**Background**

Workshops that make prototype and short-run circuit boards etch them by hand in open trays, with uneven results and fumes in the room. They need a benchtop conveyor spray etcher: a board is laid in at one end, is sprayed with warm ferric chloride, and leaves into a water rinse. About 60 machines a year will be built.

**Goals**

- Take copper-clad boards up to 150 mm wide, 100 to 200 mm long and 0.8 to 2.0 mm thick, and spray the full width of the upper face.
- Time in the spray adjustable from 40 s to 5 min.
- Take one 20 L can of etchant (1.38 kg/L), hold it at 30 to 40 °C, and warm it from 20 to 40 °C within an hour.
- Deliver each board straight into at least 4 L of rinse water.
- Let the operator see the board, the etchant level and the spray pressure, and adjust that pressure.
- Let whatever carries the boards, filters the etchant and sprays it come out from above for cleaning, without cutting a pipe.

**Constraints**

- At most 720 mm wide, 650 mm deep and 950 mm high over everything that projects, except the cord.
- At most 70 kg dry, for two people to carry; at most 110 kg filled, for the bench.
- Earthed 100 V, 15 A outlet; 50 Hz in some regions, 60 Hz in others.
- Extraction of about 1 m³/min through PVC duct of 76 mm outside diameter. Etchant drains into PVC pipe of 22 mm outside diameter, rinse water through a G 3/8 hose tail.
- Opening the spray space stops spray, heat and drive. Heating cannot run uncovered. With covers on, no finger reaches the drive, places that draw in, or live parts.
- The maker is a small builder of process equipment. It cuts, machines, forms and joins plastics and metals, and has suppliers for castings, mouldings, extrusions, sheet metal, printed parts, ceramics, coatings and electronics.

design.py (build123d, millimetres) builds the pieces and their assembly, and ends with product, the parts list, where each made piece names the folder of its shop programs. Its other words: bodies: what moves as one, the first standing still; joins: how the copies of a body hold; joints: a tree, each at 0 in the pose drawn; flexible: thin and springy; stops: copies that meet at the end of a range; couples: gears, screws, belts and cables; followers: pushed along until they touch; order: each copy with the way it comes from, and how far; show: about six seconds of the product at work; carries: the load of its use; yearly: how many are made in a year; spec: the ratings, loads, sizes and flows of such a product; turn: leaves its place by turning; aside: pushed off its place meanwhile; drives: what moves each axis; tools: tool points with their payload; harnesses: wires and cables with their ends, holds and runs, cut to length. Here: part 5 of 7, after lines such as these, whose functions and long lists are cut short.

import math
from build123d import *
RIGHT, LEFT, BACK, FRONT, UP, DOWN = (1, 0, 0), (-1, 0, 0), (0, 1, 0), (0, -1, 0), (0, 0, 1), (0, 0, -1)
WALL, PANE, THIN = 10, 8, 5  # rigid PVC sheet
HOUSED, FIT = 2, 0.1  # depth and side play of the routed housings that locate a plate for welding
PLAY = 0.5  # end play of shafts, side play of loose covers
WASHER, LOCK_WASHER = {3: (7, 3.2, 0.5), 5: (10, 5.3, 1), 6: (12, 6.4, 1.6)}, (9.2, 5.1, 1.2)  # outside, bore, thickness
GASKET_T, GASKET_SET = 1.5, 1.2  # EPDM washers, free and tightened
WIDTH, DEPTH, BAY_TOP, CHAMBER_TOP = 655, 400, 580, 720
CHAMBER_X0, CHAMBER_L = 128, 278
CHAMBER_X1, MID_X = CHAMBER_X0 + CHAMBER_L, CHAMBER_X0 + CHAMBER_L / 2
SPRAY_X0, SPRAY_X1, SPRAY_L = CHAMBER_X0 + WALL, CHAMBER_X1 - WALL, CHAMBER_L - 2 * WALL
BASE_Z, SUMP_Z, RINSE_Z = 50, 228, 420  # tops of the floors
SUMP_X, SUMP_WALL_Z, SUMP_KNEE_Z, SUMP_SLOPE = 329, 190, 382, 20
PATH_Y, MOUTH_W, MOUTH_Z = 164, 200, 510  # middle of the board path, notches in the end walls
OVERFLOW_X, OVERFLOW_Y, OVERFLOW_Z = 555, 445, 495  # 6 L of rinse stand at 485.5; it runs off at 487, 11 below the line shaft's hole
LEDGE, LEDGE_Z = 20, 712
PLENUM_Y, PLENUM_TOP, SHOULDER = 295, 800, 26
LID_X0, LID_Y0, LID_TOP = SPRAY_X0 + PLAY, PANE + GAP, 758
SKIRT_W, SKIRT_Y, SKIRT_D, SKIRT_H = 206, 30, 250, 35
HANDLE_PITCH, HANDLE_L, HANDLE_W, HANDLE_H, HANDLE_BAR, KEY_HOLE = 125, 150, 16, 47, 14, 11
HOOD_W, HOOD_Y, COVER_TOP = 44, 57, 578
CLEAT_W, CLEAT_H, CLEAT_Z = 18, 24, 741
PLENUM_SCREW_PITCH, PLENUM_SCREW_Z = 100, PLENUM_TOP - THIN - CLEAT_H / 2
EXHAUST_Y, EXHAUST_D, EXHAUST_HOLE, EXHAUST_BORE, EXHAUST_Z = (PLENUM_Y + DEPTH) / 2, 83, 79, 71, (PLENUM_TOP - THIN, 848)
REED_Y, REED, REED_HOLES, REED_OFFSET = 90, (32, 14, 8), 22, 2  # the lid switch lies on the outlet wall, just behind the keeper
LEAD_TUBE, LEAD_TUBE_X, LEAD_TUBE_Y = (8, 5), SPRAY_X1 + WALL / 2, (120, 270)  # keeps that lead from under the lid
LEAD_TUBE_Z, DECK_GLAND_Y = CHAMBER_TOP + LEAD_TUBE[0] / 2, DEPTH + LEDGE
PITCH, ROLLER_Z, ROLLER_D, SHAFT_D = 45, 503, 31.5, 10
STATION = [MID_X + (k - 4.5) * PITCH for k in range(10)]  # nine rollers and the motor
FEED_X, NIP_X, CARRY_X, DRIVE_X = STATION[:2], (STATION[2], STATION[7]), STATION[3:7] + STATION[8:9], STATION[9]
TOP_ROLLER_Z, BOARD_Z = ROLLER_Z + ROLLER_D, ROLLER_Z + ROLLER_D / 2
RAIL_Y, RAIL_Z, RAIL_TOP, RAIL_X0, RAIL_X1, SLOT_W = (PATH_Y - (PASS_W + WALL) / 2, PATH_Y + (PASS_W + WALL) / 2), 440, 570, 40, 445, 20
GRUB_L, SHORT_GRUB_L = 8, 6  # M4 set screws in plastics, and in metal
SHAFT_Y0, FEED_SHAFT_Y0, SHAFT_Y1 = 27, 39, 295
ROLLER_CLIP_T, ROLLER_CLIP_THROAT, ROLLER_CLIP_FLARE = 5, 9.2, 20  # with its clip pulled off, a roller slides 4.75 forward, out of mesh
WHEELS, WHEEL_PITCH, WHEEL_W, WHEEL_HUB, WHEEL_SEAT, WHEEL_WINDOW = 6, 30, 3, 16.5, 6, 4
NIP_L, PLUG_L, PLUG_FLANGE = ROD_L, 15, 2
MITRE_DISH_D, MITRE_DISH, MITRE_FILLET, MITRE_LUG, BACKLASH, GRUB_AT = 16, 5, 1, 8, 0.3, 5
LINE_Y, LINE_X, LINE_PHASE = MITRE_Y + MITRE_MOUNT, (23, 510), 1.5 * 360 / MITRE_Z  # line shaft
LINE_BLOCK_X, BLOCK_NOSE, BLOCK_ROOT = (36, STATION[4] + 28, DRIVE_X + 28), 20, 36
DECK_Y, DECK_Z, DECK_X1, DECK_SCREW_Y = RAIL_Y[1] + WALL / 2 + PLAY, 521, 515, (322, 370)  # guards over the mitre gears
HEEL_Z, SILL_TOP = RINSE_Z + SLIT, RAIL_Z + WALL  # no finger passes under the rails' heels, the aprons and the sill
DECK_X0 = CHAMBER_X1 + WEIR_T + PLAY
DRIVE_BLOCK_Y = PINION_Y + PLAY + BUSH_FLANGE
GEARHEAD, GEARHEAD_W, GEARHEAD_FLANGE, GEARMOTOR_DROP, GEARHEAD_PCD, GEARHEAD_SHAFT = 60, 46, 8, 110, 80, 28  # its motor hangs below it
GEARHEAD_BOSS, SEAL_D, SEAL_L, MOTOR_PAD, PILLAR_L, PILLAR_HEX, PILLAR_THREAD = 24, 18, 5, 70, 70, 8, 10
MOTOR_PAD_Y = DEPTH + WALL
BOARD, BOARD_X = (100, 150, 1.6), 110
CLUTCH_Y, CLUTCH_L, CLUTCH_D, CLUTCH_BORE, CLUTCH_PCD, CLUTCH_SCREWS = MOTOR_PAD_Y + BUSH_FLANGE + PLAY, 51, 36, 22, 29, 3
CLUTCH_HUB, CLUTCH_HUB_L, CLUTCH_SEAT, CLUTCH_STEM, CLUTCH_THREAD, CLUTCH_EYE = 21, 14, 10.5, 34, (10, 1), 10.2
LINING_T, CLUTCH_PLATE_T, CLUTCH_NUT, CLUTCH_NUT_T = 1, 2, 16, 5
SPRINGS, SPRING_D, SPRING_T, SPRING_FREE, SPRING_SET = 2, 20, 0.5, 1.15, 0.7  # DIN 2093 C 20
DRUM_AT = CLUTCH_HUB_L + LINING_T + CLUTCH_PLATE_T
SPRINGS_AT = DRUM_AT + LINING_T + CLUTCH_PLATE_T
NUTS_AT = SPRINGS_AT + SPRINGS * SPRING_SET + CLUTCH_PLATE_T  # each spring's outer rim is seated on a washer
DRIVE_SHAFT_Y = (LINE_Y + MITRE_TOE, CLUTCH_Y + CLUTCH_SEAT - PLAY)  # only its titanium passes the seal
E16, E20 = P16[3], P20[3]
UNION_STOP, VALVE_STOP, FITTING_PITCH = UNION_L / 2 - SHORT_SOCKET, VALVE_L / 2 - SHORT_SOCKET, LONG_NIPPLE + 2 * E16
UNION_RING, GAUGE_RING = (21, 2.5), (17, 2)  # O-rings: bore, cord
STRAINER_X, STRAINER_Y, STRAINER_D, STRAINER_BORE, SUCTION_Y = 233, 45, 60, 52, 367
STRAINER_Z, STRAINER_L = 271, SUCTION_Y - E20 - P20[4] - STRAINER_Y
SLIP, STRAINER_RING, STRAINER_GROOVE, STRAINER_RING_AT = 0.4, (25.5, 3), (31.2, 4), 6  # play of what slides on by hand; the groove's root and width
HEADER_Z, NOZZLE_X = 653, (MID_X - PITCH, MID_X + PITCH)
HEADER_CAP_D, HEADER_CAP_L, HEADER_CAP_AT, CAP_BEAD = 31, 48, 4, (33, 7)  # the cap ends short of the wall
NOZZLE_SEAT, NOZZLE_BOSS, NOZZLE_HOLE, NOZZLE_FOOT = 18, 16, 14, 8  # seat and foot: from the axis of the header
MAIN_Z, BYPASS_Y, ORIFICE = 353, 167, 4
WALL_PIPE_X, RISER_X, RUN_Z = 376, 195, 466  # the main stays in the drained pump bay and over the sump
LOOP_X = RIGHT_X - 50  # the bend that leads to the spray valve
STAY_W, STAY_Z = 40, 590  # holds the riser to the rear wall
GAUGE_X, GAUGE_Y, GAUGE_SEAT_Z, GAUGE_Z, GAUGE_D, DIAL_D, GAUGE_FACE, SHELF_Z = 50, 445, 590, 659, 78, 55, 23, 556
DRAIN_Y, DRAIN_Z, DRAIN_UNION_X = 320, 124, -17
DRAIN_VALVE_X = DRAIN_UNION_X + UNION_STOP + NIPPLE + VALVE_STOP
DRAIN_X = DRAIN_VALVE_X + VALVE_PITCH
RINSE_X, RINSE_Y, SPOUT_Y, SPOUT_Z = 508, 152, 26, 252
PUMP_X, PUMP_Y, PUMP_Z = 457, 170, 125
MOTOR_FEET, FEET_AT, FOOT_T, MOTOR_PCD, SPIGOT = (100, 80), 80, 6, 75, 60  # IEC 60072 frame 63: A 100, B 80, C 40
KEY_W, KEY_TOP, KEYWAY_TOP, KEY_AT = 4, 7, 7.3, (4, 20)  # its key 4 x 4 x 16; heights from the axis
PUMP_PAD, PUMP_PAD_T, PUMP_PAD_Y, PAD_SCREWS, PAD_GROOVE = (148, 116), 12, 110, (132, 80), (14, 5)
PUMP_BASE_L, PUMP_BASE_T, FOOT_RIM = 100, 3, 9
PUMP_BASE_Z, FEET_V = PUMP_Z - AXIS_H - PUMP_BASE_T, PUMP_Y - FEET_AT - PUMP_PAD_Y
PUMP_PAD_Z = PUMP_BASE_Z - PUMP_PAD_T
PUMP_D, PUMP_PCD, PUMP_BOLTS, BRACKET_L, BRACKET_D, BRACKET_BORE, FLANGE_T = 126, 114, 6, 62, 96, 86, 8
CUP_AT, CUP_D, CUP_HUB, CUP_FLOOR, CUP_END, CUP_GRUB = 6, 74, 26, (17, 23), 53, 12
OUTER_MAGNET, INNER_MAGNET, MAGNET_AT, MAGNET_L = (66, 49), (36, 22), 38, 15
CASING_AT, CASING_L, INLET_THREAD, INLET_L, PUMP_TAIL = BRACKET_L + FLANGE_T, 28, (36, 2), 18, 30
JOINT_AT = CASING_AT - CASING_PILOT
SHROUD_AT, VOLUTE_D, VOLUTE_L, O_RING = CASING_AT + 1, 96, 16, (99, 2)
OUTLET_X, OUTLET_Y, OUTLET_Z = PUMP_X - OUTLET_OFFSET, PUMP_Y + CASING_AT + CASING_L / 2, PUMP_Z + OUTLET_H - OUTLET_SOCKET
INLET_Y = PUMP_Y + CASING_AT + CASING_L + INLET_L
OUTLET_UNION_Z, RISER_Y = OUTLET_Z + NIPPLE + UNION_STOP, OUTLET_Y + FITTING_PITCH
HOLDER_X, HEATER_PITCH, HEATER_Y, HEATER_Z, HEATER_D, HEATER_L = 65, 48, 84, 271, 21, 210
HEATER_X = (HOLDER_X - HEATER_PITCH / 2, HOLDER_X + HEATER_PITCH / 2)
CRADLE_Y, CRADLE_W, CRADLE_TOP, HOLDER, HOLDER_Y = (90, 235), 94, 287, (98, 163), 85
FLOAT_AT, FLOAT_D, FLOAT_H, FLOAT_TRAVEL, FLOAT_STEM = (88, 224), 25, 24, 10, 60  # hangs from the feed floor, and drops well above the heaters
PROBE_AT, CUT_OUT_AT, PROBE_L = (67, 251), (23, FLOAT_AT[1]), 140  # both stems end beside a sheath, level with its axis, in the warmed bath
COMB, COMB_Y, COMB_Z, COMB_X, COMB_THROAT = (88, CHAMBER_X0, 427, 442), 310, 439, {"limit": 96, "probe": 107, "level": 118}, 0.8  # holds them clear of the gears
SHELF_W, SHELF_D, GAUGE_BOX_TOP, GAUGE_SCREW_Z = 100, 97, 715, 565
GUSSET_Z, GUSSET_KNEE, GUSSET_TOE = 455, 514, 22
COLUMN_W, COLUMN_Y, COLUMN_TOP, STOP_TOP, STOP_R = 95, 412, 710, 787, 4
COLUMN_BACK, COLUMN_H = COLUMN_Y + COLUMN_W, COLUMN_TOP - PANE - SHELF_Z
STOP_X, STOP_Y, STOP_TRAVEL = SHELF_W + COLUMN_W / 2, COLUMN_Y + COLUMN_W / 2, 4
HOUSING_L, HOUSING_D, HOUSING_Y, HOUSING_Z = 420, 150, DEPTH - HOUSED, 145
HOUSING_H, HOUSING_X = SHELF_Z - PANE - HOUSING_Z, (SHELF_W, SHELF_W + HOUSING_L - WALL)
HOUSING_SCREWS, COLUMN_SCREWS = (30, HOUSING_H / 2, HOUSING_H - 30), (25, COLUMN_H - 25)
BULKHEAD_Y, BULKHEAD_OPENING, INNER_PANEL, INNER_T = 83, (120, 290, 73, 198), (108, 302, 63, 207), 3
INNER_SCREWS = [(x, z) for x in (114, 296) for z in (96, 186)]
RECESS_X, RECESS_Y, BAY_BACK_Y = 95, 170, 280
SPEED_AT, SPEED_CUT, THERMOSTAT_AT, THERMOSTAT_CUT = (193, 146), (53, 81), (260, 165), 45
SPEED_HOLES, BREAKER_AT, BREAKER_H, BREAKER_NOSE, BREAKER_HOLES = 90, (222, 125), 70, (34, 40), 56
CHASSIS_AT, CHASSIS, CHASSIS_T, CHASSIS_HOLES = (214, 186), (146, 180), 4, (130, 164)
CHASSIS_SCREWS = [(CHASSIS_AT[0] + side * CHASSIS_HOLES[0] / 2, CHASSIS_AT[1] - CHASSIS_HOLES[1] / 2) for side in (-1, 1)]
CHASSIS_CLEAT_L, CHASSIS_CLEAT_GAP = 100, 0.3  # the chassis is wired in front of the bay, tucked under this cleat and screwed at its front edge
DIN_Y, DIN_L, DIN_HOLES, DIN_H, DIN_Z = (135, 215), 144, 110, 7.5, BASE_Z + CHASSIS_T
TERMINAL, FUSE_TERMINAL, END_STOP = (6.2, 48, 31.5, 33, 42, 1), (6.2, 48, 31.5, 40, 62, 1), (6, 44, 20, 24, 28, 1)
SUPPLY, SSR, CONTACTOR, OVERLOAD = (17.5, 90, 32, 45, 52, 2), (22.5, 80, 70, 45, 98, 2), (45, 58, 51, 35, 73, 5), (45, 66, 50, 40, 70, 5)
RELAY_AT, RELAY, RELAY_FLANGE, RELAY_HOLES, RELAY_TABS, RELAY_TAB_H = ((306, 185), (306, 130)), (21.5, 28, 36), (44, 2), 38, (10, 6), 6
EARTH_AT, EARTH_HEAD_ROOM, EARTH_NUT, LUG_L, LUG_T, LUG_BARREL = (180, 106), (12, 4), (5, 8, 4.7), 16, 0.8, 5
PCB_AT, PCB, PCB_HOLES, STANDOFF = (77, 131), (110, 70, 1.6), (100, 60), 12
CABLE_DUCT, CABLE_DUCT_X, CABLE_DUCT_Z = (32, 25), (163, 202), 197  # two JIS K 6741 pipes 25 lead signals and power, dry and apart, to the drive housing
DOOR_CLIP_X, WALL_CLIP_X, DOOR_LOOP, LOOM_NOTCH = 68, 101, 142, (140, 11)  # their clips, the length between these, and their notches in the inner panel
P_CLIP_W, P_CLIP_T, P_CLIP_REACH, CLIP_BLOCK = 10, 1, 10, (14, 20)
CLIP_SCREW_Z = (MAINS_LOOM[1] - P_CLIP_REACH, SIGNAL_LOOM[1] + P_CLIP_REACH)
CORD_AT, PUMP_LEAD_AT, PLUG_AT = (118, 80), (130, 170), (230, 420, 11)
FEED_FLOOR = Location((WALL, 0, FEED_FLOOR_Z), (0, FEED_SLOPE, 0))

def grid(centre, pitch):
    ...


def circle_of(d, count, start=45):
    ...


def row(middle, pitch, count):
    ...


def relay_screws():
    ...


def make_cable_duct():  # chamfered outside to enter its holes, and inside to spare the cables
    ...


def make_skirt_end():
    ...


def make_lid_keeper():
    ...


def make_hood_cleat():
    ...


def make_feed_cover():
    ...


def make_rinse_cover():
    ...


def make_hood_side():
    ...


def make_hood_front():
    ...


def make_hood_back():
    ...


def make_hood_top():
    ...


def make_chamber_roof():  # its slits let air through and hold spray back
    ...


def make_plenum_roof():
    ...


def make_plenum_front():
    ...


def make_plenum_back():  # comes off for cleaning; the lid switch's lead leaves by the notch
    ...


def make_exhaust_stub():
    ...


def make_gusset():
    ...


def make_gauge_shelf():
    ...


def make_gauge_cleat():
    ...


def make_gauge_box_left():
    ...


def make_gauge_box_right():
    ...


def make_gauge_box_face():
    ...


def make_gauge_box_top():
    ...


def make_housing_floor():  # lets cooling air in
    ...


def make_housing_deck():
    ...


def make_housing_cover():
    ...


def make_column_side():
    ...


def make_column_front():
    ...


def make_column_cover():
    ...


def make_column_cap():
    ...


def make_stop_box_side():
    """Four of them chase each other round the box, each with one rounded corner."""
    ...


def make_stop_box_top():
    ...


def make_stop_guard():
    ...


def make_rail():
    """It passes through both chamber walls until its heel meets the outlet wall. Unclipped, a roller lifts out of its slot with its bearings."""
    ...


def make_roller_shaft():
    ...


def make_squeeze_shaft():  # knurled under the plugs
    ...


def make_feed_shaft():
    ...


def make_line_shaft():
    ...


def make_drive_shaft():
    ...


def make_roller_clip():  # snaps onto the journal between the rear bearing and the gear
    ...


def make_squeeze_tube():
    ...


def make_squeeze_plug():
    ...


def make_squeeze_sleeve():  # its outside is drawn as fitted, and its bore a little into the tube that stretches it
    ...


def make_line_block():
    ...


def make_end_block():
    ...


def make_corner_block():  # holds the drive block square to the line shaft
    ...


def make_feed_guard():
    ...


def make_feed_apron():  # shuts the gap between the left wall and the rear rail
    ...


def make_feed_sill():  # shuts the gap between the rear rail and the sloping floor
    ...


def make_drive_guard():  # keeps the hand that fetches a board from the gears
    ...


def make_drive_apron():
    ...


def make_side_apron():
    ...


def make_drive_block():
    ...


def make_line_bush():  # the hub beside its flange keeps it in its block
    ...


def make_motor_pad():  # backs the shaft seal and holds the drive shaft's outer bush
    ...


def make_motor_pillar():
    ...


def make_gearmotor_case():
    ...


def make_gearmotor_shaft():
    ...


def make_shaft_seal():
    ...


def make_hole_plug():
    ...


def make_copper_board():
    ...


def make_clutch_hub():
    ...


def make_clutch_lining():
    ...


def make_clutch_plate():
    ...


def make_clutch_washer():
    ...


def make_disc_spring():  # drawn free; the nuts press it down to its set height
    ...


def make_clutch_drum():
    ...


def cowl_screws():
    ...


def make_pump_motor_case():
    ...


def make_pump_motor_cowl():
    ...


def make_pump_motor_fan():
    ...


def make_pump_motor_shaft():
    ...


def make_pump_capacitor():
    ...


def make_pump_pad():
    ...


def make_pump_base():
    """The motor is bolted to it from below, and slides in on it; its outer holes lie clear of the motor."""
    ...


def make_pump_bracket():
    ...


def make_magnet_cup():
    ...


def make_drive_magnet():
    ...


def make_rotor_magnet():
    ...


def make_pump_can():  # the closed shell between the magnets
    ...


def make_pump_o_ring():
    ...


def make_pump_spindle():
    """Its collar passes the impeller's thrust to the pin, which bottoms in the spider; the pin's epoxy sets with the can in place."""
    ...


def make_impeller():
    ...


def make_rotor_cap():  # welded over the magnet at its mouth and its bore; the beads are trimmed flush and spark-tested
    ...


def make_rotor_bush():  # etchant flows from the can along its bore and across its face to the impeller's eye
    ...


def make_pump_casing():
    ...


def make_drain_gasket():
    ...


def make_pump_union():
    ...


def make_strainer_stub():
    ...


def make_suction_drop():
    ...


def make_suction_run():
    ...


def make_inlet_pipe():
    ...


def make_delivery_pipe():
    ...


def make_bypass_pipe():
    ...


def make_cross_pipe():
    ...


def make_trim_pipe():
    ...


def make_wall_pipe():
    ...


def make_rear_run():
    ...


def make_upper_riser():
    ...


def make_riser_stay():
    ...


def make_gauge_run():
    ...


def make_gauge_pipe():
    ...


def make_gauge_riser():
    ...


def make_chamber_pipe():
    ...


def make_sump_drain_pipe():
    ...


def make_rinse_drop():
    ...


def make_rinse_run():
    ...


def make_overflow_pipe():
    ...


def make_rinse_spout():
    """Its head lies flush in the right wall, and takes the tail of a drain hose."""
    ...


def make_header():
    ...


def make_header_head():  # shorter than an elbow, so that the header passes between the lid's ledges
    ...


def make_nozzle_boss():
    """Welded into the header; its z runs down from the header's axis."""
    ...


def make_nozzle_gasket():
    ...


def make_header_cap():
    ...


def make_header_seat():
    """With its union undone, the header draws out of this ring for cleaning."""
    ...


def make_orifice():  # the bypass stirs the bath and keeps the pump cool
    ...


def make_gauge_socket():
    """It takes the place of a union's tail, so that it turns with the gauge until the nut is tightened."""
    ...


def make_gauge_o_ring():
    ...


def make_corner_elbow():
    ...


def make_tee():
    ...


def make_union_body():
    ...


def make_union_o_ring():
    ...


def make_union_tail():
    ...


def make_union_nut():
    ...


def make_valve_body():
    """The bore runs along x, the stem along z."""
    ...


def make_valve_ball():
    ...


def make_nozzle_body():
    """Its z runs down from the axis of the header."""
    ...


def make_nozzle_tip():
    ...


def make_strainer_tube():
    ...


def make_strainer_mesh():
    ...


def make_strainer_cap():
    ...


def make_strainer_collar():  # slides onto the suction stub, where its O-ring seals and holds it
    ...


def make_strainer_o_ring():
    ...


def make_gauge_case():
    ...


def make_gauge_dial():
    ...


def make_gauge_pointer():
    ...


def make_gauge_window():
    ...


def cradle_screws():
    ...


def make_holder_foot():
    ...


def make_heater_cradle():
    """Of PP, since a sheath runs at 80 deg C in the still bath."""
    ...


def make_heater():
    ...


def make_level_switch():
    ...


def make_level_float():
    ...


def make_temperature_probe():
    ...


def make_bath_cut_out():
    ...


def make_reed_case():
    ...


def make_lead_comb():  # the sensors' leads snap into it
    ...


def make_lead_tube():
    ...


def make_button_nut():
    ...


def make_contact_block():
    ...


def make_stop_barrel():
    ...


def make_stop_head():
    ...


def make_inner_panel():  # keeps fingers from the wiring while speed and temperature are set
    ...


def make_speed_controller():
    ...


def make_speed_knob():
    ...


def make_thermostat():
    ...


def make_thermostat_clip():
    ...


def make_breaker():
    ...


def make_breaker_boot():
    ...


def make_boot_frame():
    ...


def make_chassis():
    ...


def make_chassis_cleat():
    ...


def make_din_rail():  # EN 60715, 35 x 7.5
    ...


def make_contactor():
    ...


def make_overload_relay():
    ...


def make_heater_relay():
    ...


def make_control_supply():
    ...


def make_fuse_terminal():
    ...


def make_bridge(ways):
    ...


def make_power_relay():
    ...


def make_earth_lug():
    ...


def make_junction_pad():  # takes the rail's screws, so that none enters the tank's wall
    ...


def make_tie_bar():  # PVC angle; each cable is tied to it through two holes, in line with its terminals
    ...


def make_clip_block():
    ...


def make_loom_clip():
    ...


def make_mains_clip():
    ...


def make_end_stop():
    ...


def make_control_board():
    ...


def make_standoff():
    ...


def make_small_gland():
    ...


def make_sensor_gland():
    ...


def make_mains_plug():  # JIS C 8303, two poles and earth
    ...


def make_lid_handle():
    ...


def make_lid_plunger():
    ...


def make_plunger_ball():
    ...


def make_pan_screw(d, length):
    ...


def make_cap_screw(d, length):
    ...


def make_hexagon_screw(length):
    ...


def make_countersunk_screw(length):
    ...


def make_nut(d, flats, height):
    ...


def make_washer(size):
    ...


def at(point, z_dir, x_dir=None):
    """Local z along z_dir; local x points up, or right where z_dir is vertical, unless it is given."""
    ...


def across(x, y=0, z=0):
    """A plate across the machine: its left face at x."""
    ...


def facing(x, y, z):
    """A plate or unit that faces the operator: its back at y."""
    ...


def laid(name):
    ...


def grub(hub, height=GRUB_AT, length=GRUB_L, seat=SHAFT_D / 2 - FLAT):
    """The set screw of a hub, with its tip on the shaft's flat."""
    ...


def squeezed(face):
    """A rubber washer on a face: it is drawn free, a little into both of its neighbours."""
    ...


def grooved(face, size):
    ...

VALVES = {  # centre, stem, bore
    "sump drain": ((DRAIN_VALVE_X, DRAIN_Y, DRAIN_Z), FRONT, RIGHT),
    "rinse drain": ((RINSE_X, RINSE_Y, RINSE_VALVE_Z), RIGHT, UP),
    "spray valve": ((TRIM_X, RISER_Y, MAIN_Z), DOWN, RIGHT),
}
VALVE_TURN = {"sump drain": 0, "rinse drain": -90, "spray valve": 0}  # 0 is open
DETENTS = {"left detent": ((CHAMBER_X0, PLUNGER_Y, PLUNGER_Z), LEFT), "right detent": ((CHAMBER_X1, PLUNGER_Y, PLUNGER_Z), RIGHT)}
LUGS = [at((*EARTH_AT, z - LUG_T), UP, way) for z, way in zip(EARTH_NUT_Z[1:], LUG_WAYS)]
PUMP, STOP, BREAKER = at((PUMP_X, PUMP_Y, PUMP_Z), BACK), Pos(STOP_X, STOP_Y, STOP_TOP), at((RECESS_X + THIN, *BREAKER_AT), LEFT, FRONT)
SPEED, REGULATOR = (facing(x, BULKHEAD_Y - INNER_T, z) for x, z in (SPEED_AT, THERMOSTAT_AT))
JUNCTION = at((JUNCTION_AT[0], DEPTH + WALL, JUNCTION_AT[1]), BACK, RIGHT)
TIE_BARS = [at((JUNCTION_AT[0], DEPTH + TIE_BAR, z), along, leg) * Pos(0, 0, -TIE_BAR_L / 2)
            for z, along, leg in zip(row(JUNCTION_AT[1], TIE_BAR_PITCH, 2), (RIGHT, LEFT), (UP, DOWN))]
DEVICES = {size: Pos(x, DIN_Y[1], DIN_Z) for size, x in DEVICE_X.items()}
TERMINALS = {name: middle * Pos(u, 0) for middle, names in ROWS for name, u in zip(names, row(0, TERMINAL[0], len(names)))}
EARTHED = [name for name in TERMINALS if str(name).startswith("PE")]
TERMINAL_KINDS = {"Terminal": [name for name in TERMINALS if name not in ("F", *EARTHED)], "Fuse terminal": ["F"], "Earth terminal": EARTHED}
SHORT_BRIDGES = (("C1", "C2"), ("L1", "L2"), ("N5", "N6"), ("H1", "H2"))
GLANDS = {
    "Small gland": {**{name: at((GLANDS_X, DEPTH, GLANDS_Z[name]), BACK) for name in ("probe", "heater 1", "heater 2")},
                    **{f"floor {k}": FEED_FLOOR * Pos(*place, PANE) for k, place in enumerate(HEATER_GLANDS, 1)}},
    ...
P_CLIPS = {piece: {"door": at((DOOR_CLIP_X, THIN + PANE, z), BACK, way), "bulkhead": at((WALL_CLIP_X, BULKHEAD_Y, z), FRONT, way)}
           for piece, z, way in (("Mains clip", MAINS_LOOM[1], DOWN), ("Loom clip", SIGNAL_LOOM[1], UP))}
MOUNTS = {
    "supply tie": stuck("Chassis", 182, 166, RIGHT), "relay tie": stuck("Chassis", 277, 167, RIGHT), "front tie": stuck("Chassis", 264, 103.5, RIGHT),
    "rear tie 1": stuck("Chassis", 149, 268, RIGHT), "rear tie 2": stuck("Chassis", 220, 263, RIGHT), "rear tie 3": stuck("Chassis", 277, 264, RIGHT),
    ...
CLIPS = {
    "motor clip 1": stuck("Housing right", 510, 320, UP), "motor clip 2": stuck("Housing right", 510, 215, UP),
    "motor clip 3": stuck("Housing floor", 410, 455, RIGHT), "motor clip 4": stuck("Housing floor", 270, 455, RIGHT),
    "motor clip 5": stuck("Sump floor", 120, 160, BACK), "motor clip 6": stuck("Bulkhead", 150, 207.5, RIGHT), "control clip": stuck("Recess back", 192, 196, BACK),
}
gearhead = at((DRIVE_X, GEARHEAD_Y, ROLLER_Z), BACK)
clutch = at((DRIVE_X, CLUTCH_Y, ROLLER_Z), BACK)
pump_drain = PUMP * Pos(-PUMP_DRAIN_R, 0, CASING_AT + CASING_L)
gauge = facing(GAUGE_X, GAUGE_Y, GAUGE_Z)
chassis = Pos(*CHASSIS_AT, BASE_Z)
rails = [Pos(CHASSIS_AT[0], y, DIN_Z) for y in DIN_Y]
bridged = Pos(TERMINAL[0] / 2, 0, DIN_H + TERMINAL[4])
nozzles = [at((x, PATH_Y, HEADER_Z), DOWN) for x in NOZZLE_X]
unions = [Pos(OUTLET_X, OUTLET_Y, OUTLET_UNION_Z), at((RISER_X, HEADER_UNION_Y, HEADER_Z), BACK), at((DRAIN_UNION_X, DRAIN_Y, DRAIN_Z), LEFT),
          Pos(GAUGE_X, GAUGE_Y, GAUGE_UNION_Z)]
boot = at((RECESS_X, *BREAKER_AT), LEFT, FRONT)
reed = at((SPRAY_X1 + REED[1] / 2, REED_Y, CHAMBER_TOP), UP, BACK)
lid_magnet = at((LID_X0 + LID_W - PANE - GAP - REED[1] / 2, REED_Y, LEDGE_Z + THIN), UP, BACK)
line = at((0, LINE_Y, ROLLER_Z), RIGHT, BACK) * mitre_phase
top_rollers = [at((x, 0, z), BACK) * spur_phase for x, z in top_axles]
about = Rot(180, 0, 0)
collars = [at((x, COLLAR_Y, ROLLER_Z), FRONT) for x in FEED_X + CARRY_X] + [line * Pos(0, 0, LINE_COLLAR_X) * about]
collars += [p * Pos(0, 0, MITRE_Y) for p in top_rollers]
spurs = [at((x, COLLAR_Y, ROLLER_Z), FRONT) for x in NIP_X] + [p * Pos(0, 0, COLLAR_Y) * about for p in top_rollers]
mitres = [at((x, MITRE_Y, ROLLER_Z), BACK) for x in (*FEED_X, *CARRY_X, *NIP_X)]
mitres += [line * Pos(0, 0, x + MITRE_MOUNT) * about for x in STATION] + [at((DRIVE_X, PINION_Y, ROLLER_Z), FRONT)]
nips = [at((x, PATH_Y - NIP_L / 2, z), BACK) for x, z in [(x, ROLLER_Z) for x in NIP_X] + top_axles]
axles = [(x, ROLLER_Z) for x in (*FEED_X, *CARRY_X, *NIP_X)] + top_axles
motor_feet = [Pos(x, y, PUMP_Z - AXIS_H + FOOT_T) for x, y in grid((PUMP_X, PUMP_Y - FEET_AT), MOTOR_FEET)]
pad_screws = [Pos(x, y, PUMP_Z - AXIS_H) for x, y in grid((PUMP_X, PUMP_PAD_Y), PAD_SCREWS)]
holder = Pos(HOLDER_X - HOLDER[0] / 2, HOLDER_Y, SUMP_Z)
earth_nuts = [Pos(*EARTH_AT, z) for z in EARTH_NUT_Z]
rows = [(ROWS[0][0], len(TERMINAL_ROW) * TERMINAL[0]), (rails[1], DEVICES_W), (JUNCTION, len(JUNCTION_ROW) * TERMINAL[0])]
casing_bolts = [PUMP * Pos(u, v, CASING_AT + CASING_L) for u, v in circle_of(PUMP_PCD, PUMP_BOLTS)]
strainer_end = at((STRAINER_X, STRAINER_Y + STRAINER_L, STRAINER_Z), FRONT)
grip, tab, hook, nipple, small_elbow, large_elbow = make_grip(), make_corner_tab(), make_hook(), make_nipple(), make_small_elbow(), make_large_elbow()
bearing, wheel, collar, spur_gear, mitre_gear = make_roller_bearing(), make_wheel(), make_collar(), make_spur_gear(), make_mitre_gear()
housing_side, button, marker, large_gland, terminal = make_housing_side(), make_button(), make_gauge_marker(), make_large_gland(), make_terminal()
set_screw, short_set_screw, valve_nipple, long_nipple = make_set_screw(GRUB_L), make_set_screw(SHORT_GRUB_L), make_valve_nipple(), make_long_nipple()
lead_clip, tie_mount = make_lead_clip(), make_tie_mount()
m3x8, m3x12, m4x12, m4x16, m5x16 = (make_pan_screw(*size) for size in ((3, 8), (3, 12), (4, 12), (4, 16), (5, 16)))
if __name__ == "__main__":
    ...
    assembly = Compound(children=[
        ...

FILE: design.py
        *[facing(MID_X - SKIRT_W / 2 + PANE, y, LEDGE_Z - SKIRT_H) * make_skirt_end() for y in (SKIRT_Y + THIN, SKIRT_Y + SKIRT_D)],  # Skirt end
        at((MID_X, PATH_Y, LID_TOP), UP, BACK) * make_lid_handle(),  # Lid handle
        *[at((MID_X, y, LID_TOP - THIN), DOWN) * make_cap_screw(6, 16) for y in row(PATH_Y, HANDLE_PITCH, 2)],  # Handle screw
        lid_magnet * make_reed_case(),  # Lid magnet
        reed * make_reed_case(),  # Lid switch
        *[p * Pos(u, REED_OFFSET, REED[2]) * m3x12 for p in (lid_magnet, reed) for u in row(0, REED_HOLES, 2)],  # Switch screw
        *[across(x, PANE, CHAMBER_TOP) * make_lid_keeper() for x in (CHAMBER_X0, SPRAY_X1)],  # Lid keeper
        *[at(*place) * make_lid_plunger() for place in DETENTS.values()],  # Lid plunger
        *[at(*place) * make_plunger_ball() for place in DETENTS.values()],  # Plunger ball
        *[facing(x, HOOD_Y + THIN + WALL, CLEAT_Z - CLEAT_H / 2) * make_hood_cleat() for x in (CHAMBER_X0 - CLEAT_W, CHAMBER_X1)],  # Hood cleat
        *[facing(x - CLEAT_W / 2, DEPTH - THIN, PLENUM_SCREW_Z - CLEAT_H / 2) * make_hood_cleat() for x in row(MID_X, PLENUM_SCREW_PITCH, 2)],  # Hood cleat
        at((CHAMBER_X0, 0, COVER_TOP), DOWN, LEFT) * make_feed_cover(),  # Feed cover
        Pos(CHAMBER_X1, 0, RAIL_TOP) * make_rinse_cover(),  # Rinse cover
        *[across(x, HOOD_Y, COVER_TOP) * make_hood_side() for x in (CHAMBER_X0 - HOOD_W, CHAMBER_X1 + HOOD_W - THIN)],  # Hood side
        *[p * make_hood_front() for p in (at((CHAMBER_X0, HOOD_Y, COVER_TOP), BACK, LEFT), facing(CHAMBER_X1, HOOD_Y + THIN, COVER_TOP))],  # Hood front
        *[facing(x, PLENUM_Y, COVER_TOP) * make_hood_back() for x in (CHAMBER_X0 - HOOD_W + THIN, CHAMBER_X1)],  # Hood back
        *[Pos(x, HOOD_Y, LID_TOP - THIN) * make_hood_top() for x in (CHAMBER_X0 - HOOD_W, SPRAY_X1)],  # Hood top
        Pos(SPRAY_X0, PLENUM_Y, LEDGE_Z) * make_chamber_roof(),  # Chamber roof
        facing(MID_X, DEPTH, CHAMBER_TOP) * make_plenum_roof(),  # Plenum roof
        facing(MID_X, PLENUM_Y + THIN, CHAMBER_TOP) * make_plenum_front(),  # Plenum front
        facing(MID_X, DEPTH, CHAMBER_TOP) * make_plenum_back(),  # Plenum back
        *[at((x, DEPTH, PLENUM_SCREW_Z), BACK) * m5x16 for x in row(MID_X, PLENUM_SCREW_PITCH, 2)],  # Plenum screw
        Pos(MID_X, EXHAUST_Y, EXHAUST_Z[0]) * make_exhaust_stub(),  # Exhaust stub

        across(0, DEPTH, GUSSET_Z) * make_gusset(),  # Gusset
        Pos(0, DEPTH, SHELF_Z - PANE) * make_gauge_shelf(),  # Gauge shelf
        across(THIN, DEPTH + THIN + PLAY, SHELF_Z) * make_gauge_cleat(),  # Gauge cleat
        across(0, DEPTH, SHELF_Z) * make_gauge_box_left(),  # Gauge box left
        across(SHELF_W - THIN, DEPTH, SHELF_Z) * make_gauge_box_right(),  # Gauge box right
        *[facing(THIN, y, SHELF_Z) * make_gauge_box_face() for y in (DEPTH + THIN, DEPTH + SHELF_D)],  # Gauge box face
        Pos(0, DEPTH, GAUGE_BOX_TOP - THIN) * make_gauge_box_top(),  # Gauge box top
        across(HOUSING_X[0], HOUSING_Y, HOUSING_Z) * housing_side,  # Housing left
        across(HOUSING_X[1], HOUSING_Y, HOUSING_Z) * housing_side,  # Housing right
        Pos(SHELF_W + WALL, HOUSING_Y, HOUSING_Z) * make_housing_floor(),  # Housing floor
        Pos(SHELF_W, HOUSING_Y, SHELF_Z - PANE) * make_housing_deck(),  # Housing deck
        facing(SHELF_W, HOUSING_Y + HOUSING_D, HOUSING_Z) * make_housing_cover(),  # Housing cover
        *[across(x, DEPTH, SHELF_Z) * make_column_side() for x in (SHELF_W, SHELF_W + COLUMN_W - WALL)],  # Column side
        facing(SHELF_W + WALL, COLUMN_Y + THIN, SHELF_Z) * make_column_front(),  # Column front
        facing(SHELF_W, COLUMN_BACK, SHELF_Z) * make_column_cover(),  # Column cover
        Pos(SHELF_W, DEPTH, COLUMN_TOP - PANE) * make_column_cap(),  # Column cap
        *[at((x, HOUSING_Y + HOUSING_D, HOUSING_Z + v), BACK) * m4x16 for x in row(SHELF_W + HOUSING_L / 2, HOUSING_L - WALL, 2) for v in HOUSING_SCREWS],  # Rear screw
        *[at((x, COLUMN_BACK, SHELF_Z + v), BACK) * m4x16 for x in row(STOP_X, COLUMN_W - WALL, 2) for v in COLUMN_SCREWS],  # Rear screw
        *[Location((STOP_X, STOP_Y, COLUMN_TOP), (0, 0, a)) * facing(-COLUMN_W / 2, THIN - COLUMN_W / 2, 0) * make_stop_box_side() for a in range(0, 360, 90)],  # Stop box side
        STOP * Pos(0, 0, -THIN) * make_stop_box_top(),  # Stop box top
        STOP * make_stop_guard(),  # Stop guard
        STOP * make_stop_barrel(),  # Stop barrel
        STOP * make_stop_head(),  # Stop head
        STOP * at((0, 0, -THIN), DOWN) * make_button_nut(),  # Stop nut
        STOP * make_contact_block(),  # Stop contacts

        *[facing(0, y + WALL / 2, 0) * make_rail() for y in RAIL_Y],  # Rail
        *[at((x, y, z), BACK) * bearing for x, z in axles for y in RAIL_Y],  # Roller bearing
        *[p * Pos(0, 0, -ROLLER_CLIP_T) * make_roller_clip() for p in mitres[:len(STATION) - 1] + collars[-2:]],  # Roller clip
        *[at((x, FEED_SHAFT_Y0, ROLLER_Z), BACK) * make_feed_shaft() for x in FEED_X],  # Feed shaft
        *[at((x, SHAFT_Y0, ROLLER_Z), BACK) * make_roller_shaft() for x in CARRY_X],  # Roller shaft
        *[at((x, SHAFT_Y0, ROLLER_Z), BACK) * make_squeeze_shaft() for x in NIP_X],  # Squeeze shaft
        *[p * Pos(0, 0, SHAFT_Y0) * make_squeeze_shaft() for p in top_rollers],  # Squeeze shaft
        *[at((x, y, ROLLER_Z), BACK) * wheel for x in FEED_X + CARRY_X for y in row(PATH_Y, WHEEL_PITCH, WHEELS)],  # Wheel
        *[p * Pos(0, 0, PLUG_FLANGE) * make_squeeze_tube() for p in nips],  # Squeeze tube
        *[p * end * make_squeeze_plug() for p in nips for end in (Pos(), Pos(0, 0, NIP_L) * about)],  # Squeeze plug
        *[p * make_squeeze_sleeve() for p in nips],  # Squeeze sleeve
        *[p * collar for p in collars],  # Collar
        *[p * spur_gear for p in spurs],  # Spur gear
        *[p * mitre_gear for p in mitres],  # Mitre gear
        *[grub(p) * set_screw for p in collars],  # Collar screw
        *[grub(p) * set_screw for p in spurs],  # Spur screw
        *[grub(p) * set_screw for p in mitres],  # Mitre screw
        line * Pos(0, 0, LINE_X[0]) * make_line_shaft(),  # Line shaft
        across(LINE_BLOCK_X[1], LINE_Y, ROLLER_Z) * make_line_block(),  # Line block
        across(LINE_BLOCK_X[0], LINE_Y, ROLLER_Z) * make_end_block(),  # End block
        across(LINE_BLOCK_X[2], LINE_Y, ROLLER_Z) * make_corner_block(),  # Corner block
        Pos(WALL + PLAY, DECK_Y, DECK_Z) * make_feed_guard(),  # Feed guard
        facing(WALL + PLAY, DECK_Y, HEEL_Z) * make_feed_apron(),  # Feed apron
        facing(0, RAIL_Y[1] + WALL / 2 + THIN, 0) * make_feed_sill(),  # Feed sill
        Pos(DECK_X0, DECK_Y, DECK_Z) * make_drive_guard(),  # Drive guard
        facing(RAIL_X1 + PLAY, DECK_Y, HEEL_Z) * make_drive_apron(),  # Drive apron
        across(DECK_X1, DECK_Y, HEEL_Z) * make_side_apron(),  # Side apron
        *[Pos(x + PANE / 2, y, DECK_Z + THIN) * m4x16 for x in LINE_BLOCK_X[::2] for y in DECK_SCREW_Y],  # Guard screw
        facing(DRIVE_X, DRIVE_BLOCK_Y + PANE, ROLLER_Z) * make_drive_block(),  # Drive block
        *[at((x, LINE_Y, ROLLER_Z), RIGHT) * make_line_bush() for x in LINE_BLOCK_X],  # Line bush
        at((DRIVE_X, DRIVE_BLOCK_Y, ROLLER_Z), BACK) * make_line_bush(),  # Line bush
        at((DRIVE_X, MOTOR_PAD_Y, ROLLER_Z), FRONT) * make_line_bush(),  # Line bush
        at((WIDTH, LINE_Y, ROLLER_Z), RIGHT) * make_hole_plug(),  # Hole plug
        at((DRIVE_X, DRIVE_SHAFT_Y[0], ROLLER_Z), BACK) * make_drive_shaft(),  # Drive shaft
        clutch * make_clutch_hub(),  # Clutch hub
        *[clutch * Pos(0, 0, z) * make_clutch_lining() for z in (CLUTCH_HUB_L, DRUM_AT)],  # Clutch lining
        clutch * Pos(0, 0, DRUM_AT - CLUTCH_PLATE_T) * make_clutch_plate(),  # Clutch plate
        *[clutch * Pos(0, 0, z - CLUTCH_PLATE_T) * make_clutch_washer() for z in (SPRINGS_AT, NUTS_AT)],  # Clutch washer
        *[clutch * Location((0, 0, SPRINGS_AT + (k + 0.5) * SPRING_SET), (180 * k, 0, 0)) * Pos(0, 0, -SPRING_FREE / 2) * make_disc_spring() for k in range(SPRINGS)],  # Disc spring
        *[clutch * Pos(0, 0, NUTS_AT + z) * make_nut(CLUTCH_THREAD[0], CLUTCH_NUT, CLUTCH_NUT_T) for z in (0, CLUTCH_NUT_T)],  # Clutch nut
        clutch * make_clutch_drum(),  # Clutch drum
        *[clutch * Pos(u, v, DRUM_AT - CLUTCH_PLATE_T) * about * make_pan_screw(3, 10) for u, v in circle_of(CLUTCH_PCD, CLUTCH_SCREWS, 60)],  # Clutch screw
        grub(clutch, GRUB_AT, SHORT_GRUB_L) * short_set_screw,  # Hub screw
        grub(clutch, CLUTCH_L - GRUB_AT) * set_screw,  # Drum screw
        at((DRIVE_X, HOUSING_Y, ROLLER_Z), BACK) * make_motor_pad(),  # Motor pad
        at((DRIVE_X, HOUSING_Y, ROLLER_Z), FRONT) * make_shaft_seal(),  # Shaft seal
        *[gearhead * Pos(u, v, -PILLAR_L) * make_motor_pillar() for u, v in circle_of(GEARHEAD_PCD, 4)],  # Motor pillar
        gearhead * make_gearmotor_case(),  # Gearmotor case
        gearhead * Pos(0, 0, -GEARHEAD_SHAFT) * make_gearmotor_shaft(),  # Gearmotor shaft
        *[gearhead * Pos(u, v, GEARHEAD_FLANGE) * make_cap_screw(4, 16) for u, v in circle_of(GEARHEAD_PCD, 4)],  # Gearmotor screw
        Pos(BOARD_X, PATH_Y, BOARD_Z) * make_copper_board(),  # Copper board

        Pos(PUMP_X, PUMP_PAD_Y, PUMP_PAD_Z) * make_pump_pad(),  # Pump pad
        Pos(PUMP_X, PUMP_PAD_Y, PUMP_BASE_Z) * make_pump_base(),  # Pump base
        PUMP * make_pump_motor_case(),  # Pump motor case
        PUMP * make_pump_motor_shaft(),  # Pump motor shaft
        PUMP * make_pump_motor_fan(),  # Pump motor fan
        PUMP * make_pump_motor_cowl(),  # Pump motor cowl
        *[PUMP * p * make_pan_screw(4, 6) for p in cowl_screws()],  # Cowl screw
        PUMP * make_pump_capacitor(),  # Pump capacitor
        *[p * make_washer(WASHER[6]) for p in pad_screws + motor_feet],  # Foot washer
        *[p * Pos(0, 0, WASHER[6][2]) * make_hexagon_screw(16) for p in pad_screws],  # Foot screw
        *[p * at((0, 0, -FOOT_T - PUMP_BASE_T), DOWN) * make_hexagon_screw(20) for p in motor_feet],  # Motor bolt
        *[p * at((0, 0, WASHER[6][2]), UP, BACK) * make_nut(6, 10, 5.2) for p in motor_feet],  # Motor nut
        PUMP * make_pump_bracket(),  # Pump bracket
        *[PUMP * Pos(u, v, FLANGE_T) * make_cap_screw(5, 16) for u, v in circle_of(MOTOR_PCD, 4)],  # Bracket screw
        PUMP * make_magnet_cup(),  # Magnet cup
        grub(PUMP, CUP_GRUB, SHORT_GRUB_L, KEY_TOP) * short_set_screw,  # Cup screw
        PUMP * Pos(0, 0, MAGNET_AT) * make_drive_magnet(),  # Drive magnet
        PUMP * make_pump_can(),  # Pump can
        PUMP * make_pump_spindle(),  # Pump spindle
        PUMP * make_impeller(),  # Impeller
        PUMP * Pos(0, 0, MAGNET_AT) * make_rotor_magnet(),  # Rotor magnet
        PUMP * make_rotor_cap(),  # Rotor cap
        PUMP * make_rotor_bush(),  # Rotor bush
        grooved(PUMP * Pos(0, 0, JOINT_AT), O_RING) * make_pump_o_ring(),  # Pump O-ring
        PUMP * Pos(0, 0, CASING_AT) * make_pump_casing(),  # Pump casing
        *[p * make_washer(WASHER[5]) for p in casing_bolts],  # Casing washer
        *[p * Pos(0, 0, WASHER[5][2]) * make_cap_screw(5, 45) for p in casing_bolts],  # Casing screw
        squeezed(pump_drain) * make_drain_gasket(),  # Drain gasket
        pump_drain * Pos(0, 0, GASKET_SET) * make_cap_screw(6, 12),  # Drain screw
        at((PUMP_X, INLET_Y, PUMP_Z), BACK) * make_pump_union(),  # Pump union

        laid("Strainer stub") * make_strainer_stub(),  # Strainer stub
        laid("Suction drop") * make_suction_drop(),  # Suction drop
        laid("Suction run") * make_suction_run(),  # Suction run
        laid("Inlet pipe") * make_inlet_pipe(),  # Inlet pipe
        laid("Delivery pipe") * make_delivery_pipe(),  # Delivery pipe
        laid("Bypass pipe") * make_bypass_pipe(),  # Bypass pipe
        laid("Cross pipe") * make_cross_pipe(),  # Cross pipe
        laid("Wall pipe") * make_wall_pipe(),  # Wall pipe
        laid("Rear run") * make_rear_run(),  # Rear run
        laid("Upper riser") * make_upper_riser(),  # Upper riser
        Pos(RISER_X - STAY_W / 2, RISER_Y, STAY_Z) * make_riser_stay(),  # Riser stay
        laid("Gauge run") * make_gauge_run(),  # Gauge run
        laid("Gauge pipe") * make_gauge_pipe(),  # Gauge pipe
        laid("Gauge riser") * make_gauge_riser(),  # Gauge riser
        laid("Chamber pipe") * make_chamber_pipe(),  # Chamber pipe
        laid("Header") * make_header(),  # Header
        laid("Sump drain pipe") * make_sump_drain_pipe(),  # Sump drain pipe
        laid("Rinse drop") * make_rinse_drop(),  # Rinse drop
        laid("Rinse run") * make_rinse_run(),  # Rinse run
        laid("Overflow pipe") * make_overflow_pipe(),  # Overflow pipe
        at((WIDTH, SPOUT_Y, SPOUT_Z), RIGHT) * make_rinse_spout(),  # Rinse spout
        Pos(OUTLET_X, OUTLET_Y, OUTLET_Z) * nipple,  # Nipple-1

        at((DRAIN_VALVE_X - VALVE_STOP, DRAIN_Y, DRAIN_Z), LEFT) * nipple,  # Nipple-2
        at((DRAIN_X - E16, DRAIN_Y, DRAIN_Z), LEFT) * valve_nipple,  # Valve nipple-1
        Pos(RINSE_X, RINSE_Y, SPOUT_Z + E16) * valve_nipple,  # Valve nipple-2
        at((LOOP_X - E16, RISER_Y, MAIN_Z), LEFT) * valve_nipple,  # Valve nipple-3
        laid("Trim pipe") * make_trim_pipe(),  # Trim pipe
        at((OUTLET_X, OUTLET_Y - E16, MAIN_Z), FRONT) * long_nipple,  # Long nipple-1
        at((LOOP_X, OUTLET_Y + E16, MAIN_Z), BACK) * long_nipple,  # Long nipple-2
        at((STRAINER_X, SUCTION_Y, STRAINER_Z), DOWN, FRONT) * large_elbow,  # Large elbow-1
        at((STRAINER_X, SUCTION_Y, PUMP_Z), UP, RIGHT) * large_elbow,  # Large elbow-2
        at((PUMP_X, SUCTION_Y, PUMP_Z), LEFT, FRONT) * large_elbow,  # Large elbow-3
        at((OUTLET_X, BYPASS_Y, MAIN_Z), BACK, LEFT) * small_elbow,  # Small elbow-1
        at((LOOP_X, RISER_Y, MAIN_Z), FRONT, LEFT) * small_elbow,  # Small elbow-2
        at((OVERFLOW_X, OVERFLOW_Y, OVERFLOW_Z), DOWN, FRONT) * small_elbow,  # Small elbow-3
        at((RISER_X, RISER_Y, HEADER_Z), DOWN, FRONT) * small_elbow,  # Small elbow-4
        at((GAUGE_X, GAUGE_Y, RUN_Z), UP, FRONT) * small_elbow,  # Small elbow-5
        at((DRAIN_X, DRAIN_Y, DRAIN_Z), UP, LEFT) * small_elbow,  # Small elbow-6
        at((RINSE_X, RINSE_Y, SPOUT_Z), UP, FRONT) * small_elbow,  # Small elbow-7
        at((RINSE_X, SPOUT_Y, SPOUT_Z), BACK, RIGHT) * small_elbow,  # Small elbow-8
        at((LOOP_X, OUTLET_Y, MAIN_Z), BACK, LEFT) * small_elbow,  # Small elbow-9
        at((WALL_PIPE_X, RISER_Y, MAIN_Z), UP, RIGHT) * small_elbow,  # Small elbow-10
        at((WALL_PIPE_X, RISER_Y, RUN_Z), DOWN, LEFT) * small_elbow,  # Small elbow-11
        at((GAUGE_X, RISER_Y, RUN_Z), BACK, RIGHT) * small_elbow,  # Small elbow-12
        at((OUTLET_X, OUTLET_Y, MAIN_Z), DOWN, RIGHT) * make_corner_elbow(),  # Corner elbow
        at((RISER_X, RISER_Y, RUN_Z), RIGHT, UP) * make_tee(),  # Tee
        *[p * make_union_body() for p in unions],  # Union body
        *[grooved(p, UNION_RING) * make_union_o_ring() for p in unions],  # Union O-ring
        *[p * make_union_tail() for p in unions[:-1]],  # Union tail
        *[p * make_union_nut() for p in unions],  # Union nut
        *[at(*place) * make_valve_body() for place in VALVES.values()],  # Valve body
        *[at(*place) * Rot(0, 0, VALVE_TURN[name]) * make_valve_ball() for name, place in VALVES.items()],  # Valve ball
        at((SUMP_X + THIN, BYPASS_Y, MAIN_Z), RIGHT) * make_orifice(),  # Orifice
        at((RISER_X, PATH_Y, HEADER_Z), BACK, RIGHT) * make_header_head(),  # Header head
        at((SPRAY_X1 - HEADER_CAP_AT, PATH_Y, HEADER_Z), LEFT) * make_header_cap(),  # Header cap
        at((SPRAY_X1, PATH_Y, HEADER_Z), LEFT) * make_header_seat(),  # Header seat
        *[p * make_nozzle_boss() for p in nozzles],  # Nozzle boss
        *[squeezed(p * Pos(0, 0, NOZZLE_SEAT - GASKET_SET)) * make_nozzle_gasket() for p in nozzles],  # Nozzle gasket
        *[p * make_nozzle_body() for p in nozzles],  # Nozzle body
        *[p * make_nozzle_tip() for p in nozzles],  # Nozzle tip
        at((STRAINER_X, STRAINER_Y, STRAINER_Z), BACK) * make_strainer_tube(),  # Strainer tube
        at((STRAINER_X, STRAINER_Y + THIN, STRAINER_Z), BACK) * make_strainer_mesh(),  # Strainer mesh
        at((STRAINER_X, STRAINER_Y - 1, STRAINER_Z), BACK) * make_strainer_cap(),  # Strainer cap
        strainer_end * make_strainer_collar(),  # Strainer collar
        strainer_end * Pos(0, 0, STRAINER_RING_AT) * make_strainer_o_ring(),  # Strainer O-ring
        Pos(GAUGE_X, GAUGE_Y, GAUGE_SEAT_Z) * make_gauge_socket(),  # Gauge socket
        grooved(Pos(GAUGE_X, GAUGE_Y, GAUGE_SEAT_Z), GAUGE_RING) * make_gauge_o_ring(),  # Gauge O-ring
        gauge * make_gauge_case(),  # Gauge case
        gauge * make_gauge_dial(),  # Gauge dial
        gauge * make_gauge_pointer(),  # Gauge pointer
        gauge * make_gauge_window(),  # Gauge window
        gauge * Rot(0, 0, 105) * marker,  # Green marker
        gauge * Rot(0, 0, -42) * marker,  # Red marker

        holder * make_holder_foot(),  # Holder foot
        *[holder * at((u, v, 0), DOWN) * make_countersunk_screw(16) for u, v in cradle_screws()],  # Cradle screw
        *[facing(HOLDER_X, y + PANE, SUMP_Z + WALL - HOUSED) * make_heater_cradle() for y in CRADLE_Y],  # Heater cradle
        *[at((x, HEATER_Y, HEATER_Z), BACK) * make_heater() for x in HEATER_X],  # Heater
        FEED_FLOOR * Pos(FLOAT_AT) * make_level_switch(),  # Level switch
        FEED_FLOOR * Pos(*FLOAT_AT, -FLOAT_STEM) * make_level_float(),  # Level float
        FEED_FLOOR * Pos(PROBE_AT) * make_temperature_probe(),  # Temperature probe
        FEED_FLOOR * Pos(CUT_OUT_AT) * make_bath_cut_out(),  # Bath cut-out
        facing(0, BULKHEAD_Y, 0) * make_inner_panel(),  # Inner panel
        *[at((x, BULKHEAD_Y - INNER_T, z), FRONT) * m4x12 for x, z in INNER_SCREWS],  # Inner screw
        SPEED * make_speed_controller(),  # Speed controller
        SPEED * make_speed_knob(),  # Speed knob
        *[SPEED * Pos(0, v, 5) * m3x12 for v in row(0, SPEED_HOLES, 2)],  # Controller screw
        *[SPEED * at((0, v, -INNER_T), DOWN) * make_nut(3, 5.5, 2.4) for v in row(0, SPEED_HOLES, 2)],  # Controller nut
        REGULATOR * make_thermostat(),  # Thermostat
        at((THERMOSTAT_AT[0], BULKHEAD_Y, THERMOSTAT_AT[1]), BACK) * make_thermostat_clip(),  # Thermostat clip
        BREAKER * make_breaker(),  # Breaker
        squeezed(boot) * make_breaker_boot(),  # Breaker boot
        boot * Pos(0, 0, GASKET_SET) * make_boot_frame(),  # Boot frame
        *[boot * Pos(0, v, GASKET_SET + THIN) * make_pan_screw(4, 18) for v in row(0, BREAKER_HOLES, 2)],  # Breaker screw
        chassis * make_chassis(),  # Chassis
        *[Pos(*p, DIN_Z) * m4x12 for p in CHASSIS_SCREWS],  # Chassis screw
        Pos(CHASSIS_AT[0] - CHASSIS_CLEAT_L / 2, BAY_BACK_Y - PANE, DIN_Z + CHASSIS_CLEAT_GAP) * make_chassis_cleat(),  # Chassis cleat
        *[p * make_din_rail() for p in (*rails, JUNCTION)],  # DIN rail
        *[p * Pos(u, 0, 1) * make_pan_screw(4, 6) for p in rails for u in row(0, DIN_HOLES, 2)],  # Rail screw
        *[TERMINALS[name] * terminal for name in TERMINAL_KINDS["Terminal"]],  # Terminal
        TERMINALS["F"] * make_fuse_terminal(),  # Fuse terminal
        *[TERMINALS[name] * terminal for name in EARTHED],  # Earth terminal
        TERMINALS["N2"] * bridged * make_bridge(4),  # Long bridge
        *[TERMINALS[name] * bridged * make_bridge(2) for name, _ in SHORT_BRIDGES],  # Short bridge
        at((*EARTH_AT, BASE_Z), DOWN) * make_pan_screw(5, 25),  # Earth stud
        *[p * make_earth_lug() for p in LUGS],  # Earth lug
        *[p * make_washer(LOCK_WASHER) for p in earth_nuts],  # Earth washer
        *[p * Pos(0, 0, LOCK_WASHER[2]) * make_nut(*EARTH_NUT) for p in earth_nuts],  # Earth nut
        *[Pos(*p, BASE_Z) * make_power_relay() for p in RELAY_AT],  # Power relay
        *[Pos(*p, BASE_Z + RELAY_FLANGE[1]) * m3x8 for p in relay_screws()],  # Relay screw
        DEVICES[SUPPLY] * make_control_supply(),  # Control supply
        DEVICES[SSR] * make_heater_relay(),  # Heater relay
        DEVICES[CONTACTOR] * make_contactor(),  # Contactor
        DEVICES[OVERLOAD] * make_overload_relay(),  # Overload relay
        *[middle * Pos(u, 0) * make_end_stop() for middle, width in rows for u in row(0, width + END_STOP[0], 2)],  # End stop
        *[Pos(x, y, BASE_Z) * make_standoff() for x, y in grid(PCB_AT, PCB_HOLES)],  # Standoff
        Pos(*PCB_AT, BASE_Z + STANDOFF) * make_control_board(),  # Control board
        *[Pos(x, y, BASE_Z + STANDOFF + PCB[2]) * m3x8 for x, y in grid(PCB_AT, PCB_HOLES)],  # Board screw
        *[p * make_small_gland() for p in GLANDS["Small gland"].values()],  # Small gland
        *[p * make_sensor_gland() for p in GLANDS["Sensor gland"].values()],  # Sensor gland
        *[p * large_gland for p in GLANDS["Large gland"].values()],  # Large gland
        *[at((x, BAY_BACK_Y, CABLE_DUCT_Z), BACK) * make_cable_duct() for x in CABLE_DUCT_X],  # Cable duct
        facing(0, COMB_Y + THIN / 2, 0) * make_lead_comb(),  # Lead comb
        at((LEAD_TUBE_X, LEAD_TUBE_Y[0], LEAD_TUBE_Z), BACK) * make_lead_tube(),  # Lead tube
        JUNCTION * Pos(0, 0, -WALL) * make_junction_pad(),  # Junction pad
        *[JUNCTION * Pos(u, 0, 1) * make_pan_screw(4, 10) for u in row(0, DIN_HOLES, 2)],  # Junction screw
        *[p * make_tie_bar() for p in TIE_BARS],  # Tie bar
        facing(DOOR_CLIP_X, THIN + PANE, sum(CLIP_SCREW_Z) / 2) * make_clip_block(),  # Clip block
        *[p * make_mains_clip() for p in P_CLIPS["Mains clip"].values()],  # Mains clip
        *[p * make_loom_clip() for p in P_CLIPS["Loom clip"].values()],  # Loom clip
        *[clips[side] * Pos(P_CLIP_REACH, 0, 2 * P_CLIP_T) * make_pan_screw(3, 8) for side in ("door", "bulkhead") for clips in P_CLIPS.values()],  # Clip screw
        *[p * lead_clip for _, p in CLIPS.values()],  # Lead clip
        *[p * tie_mount for _, p in MOUNTS.values()],  # Tie mount
        at(PLUG_AT, LEFT) * make_mains_plug(),  # Mains plug
    ])
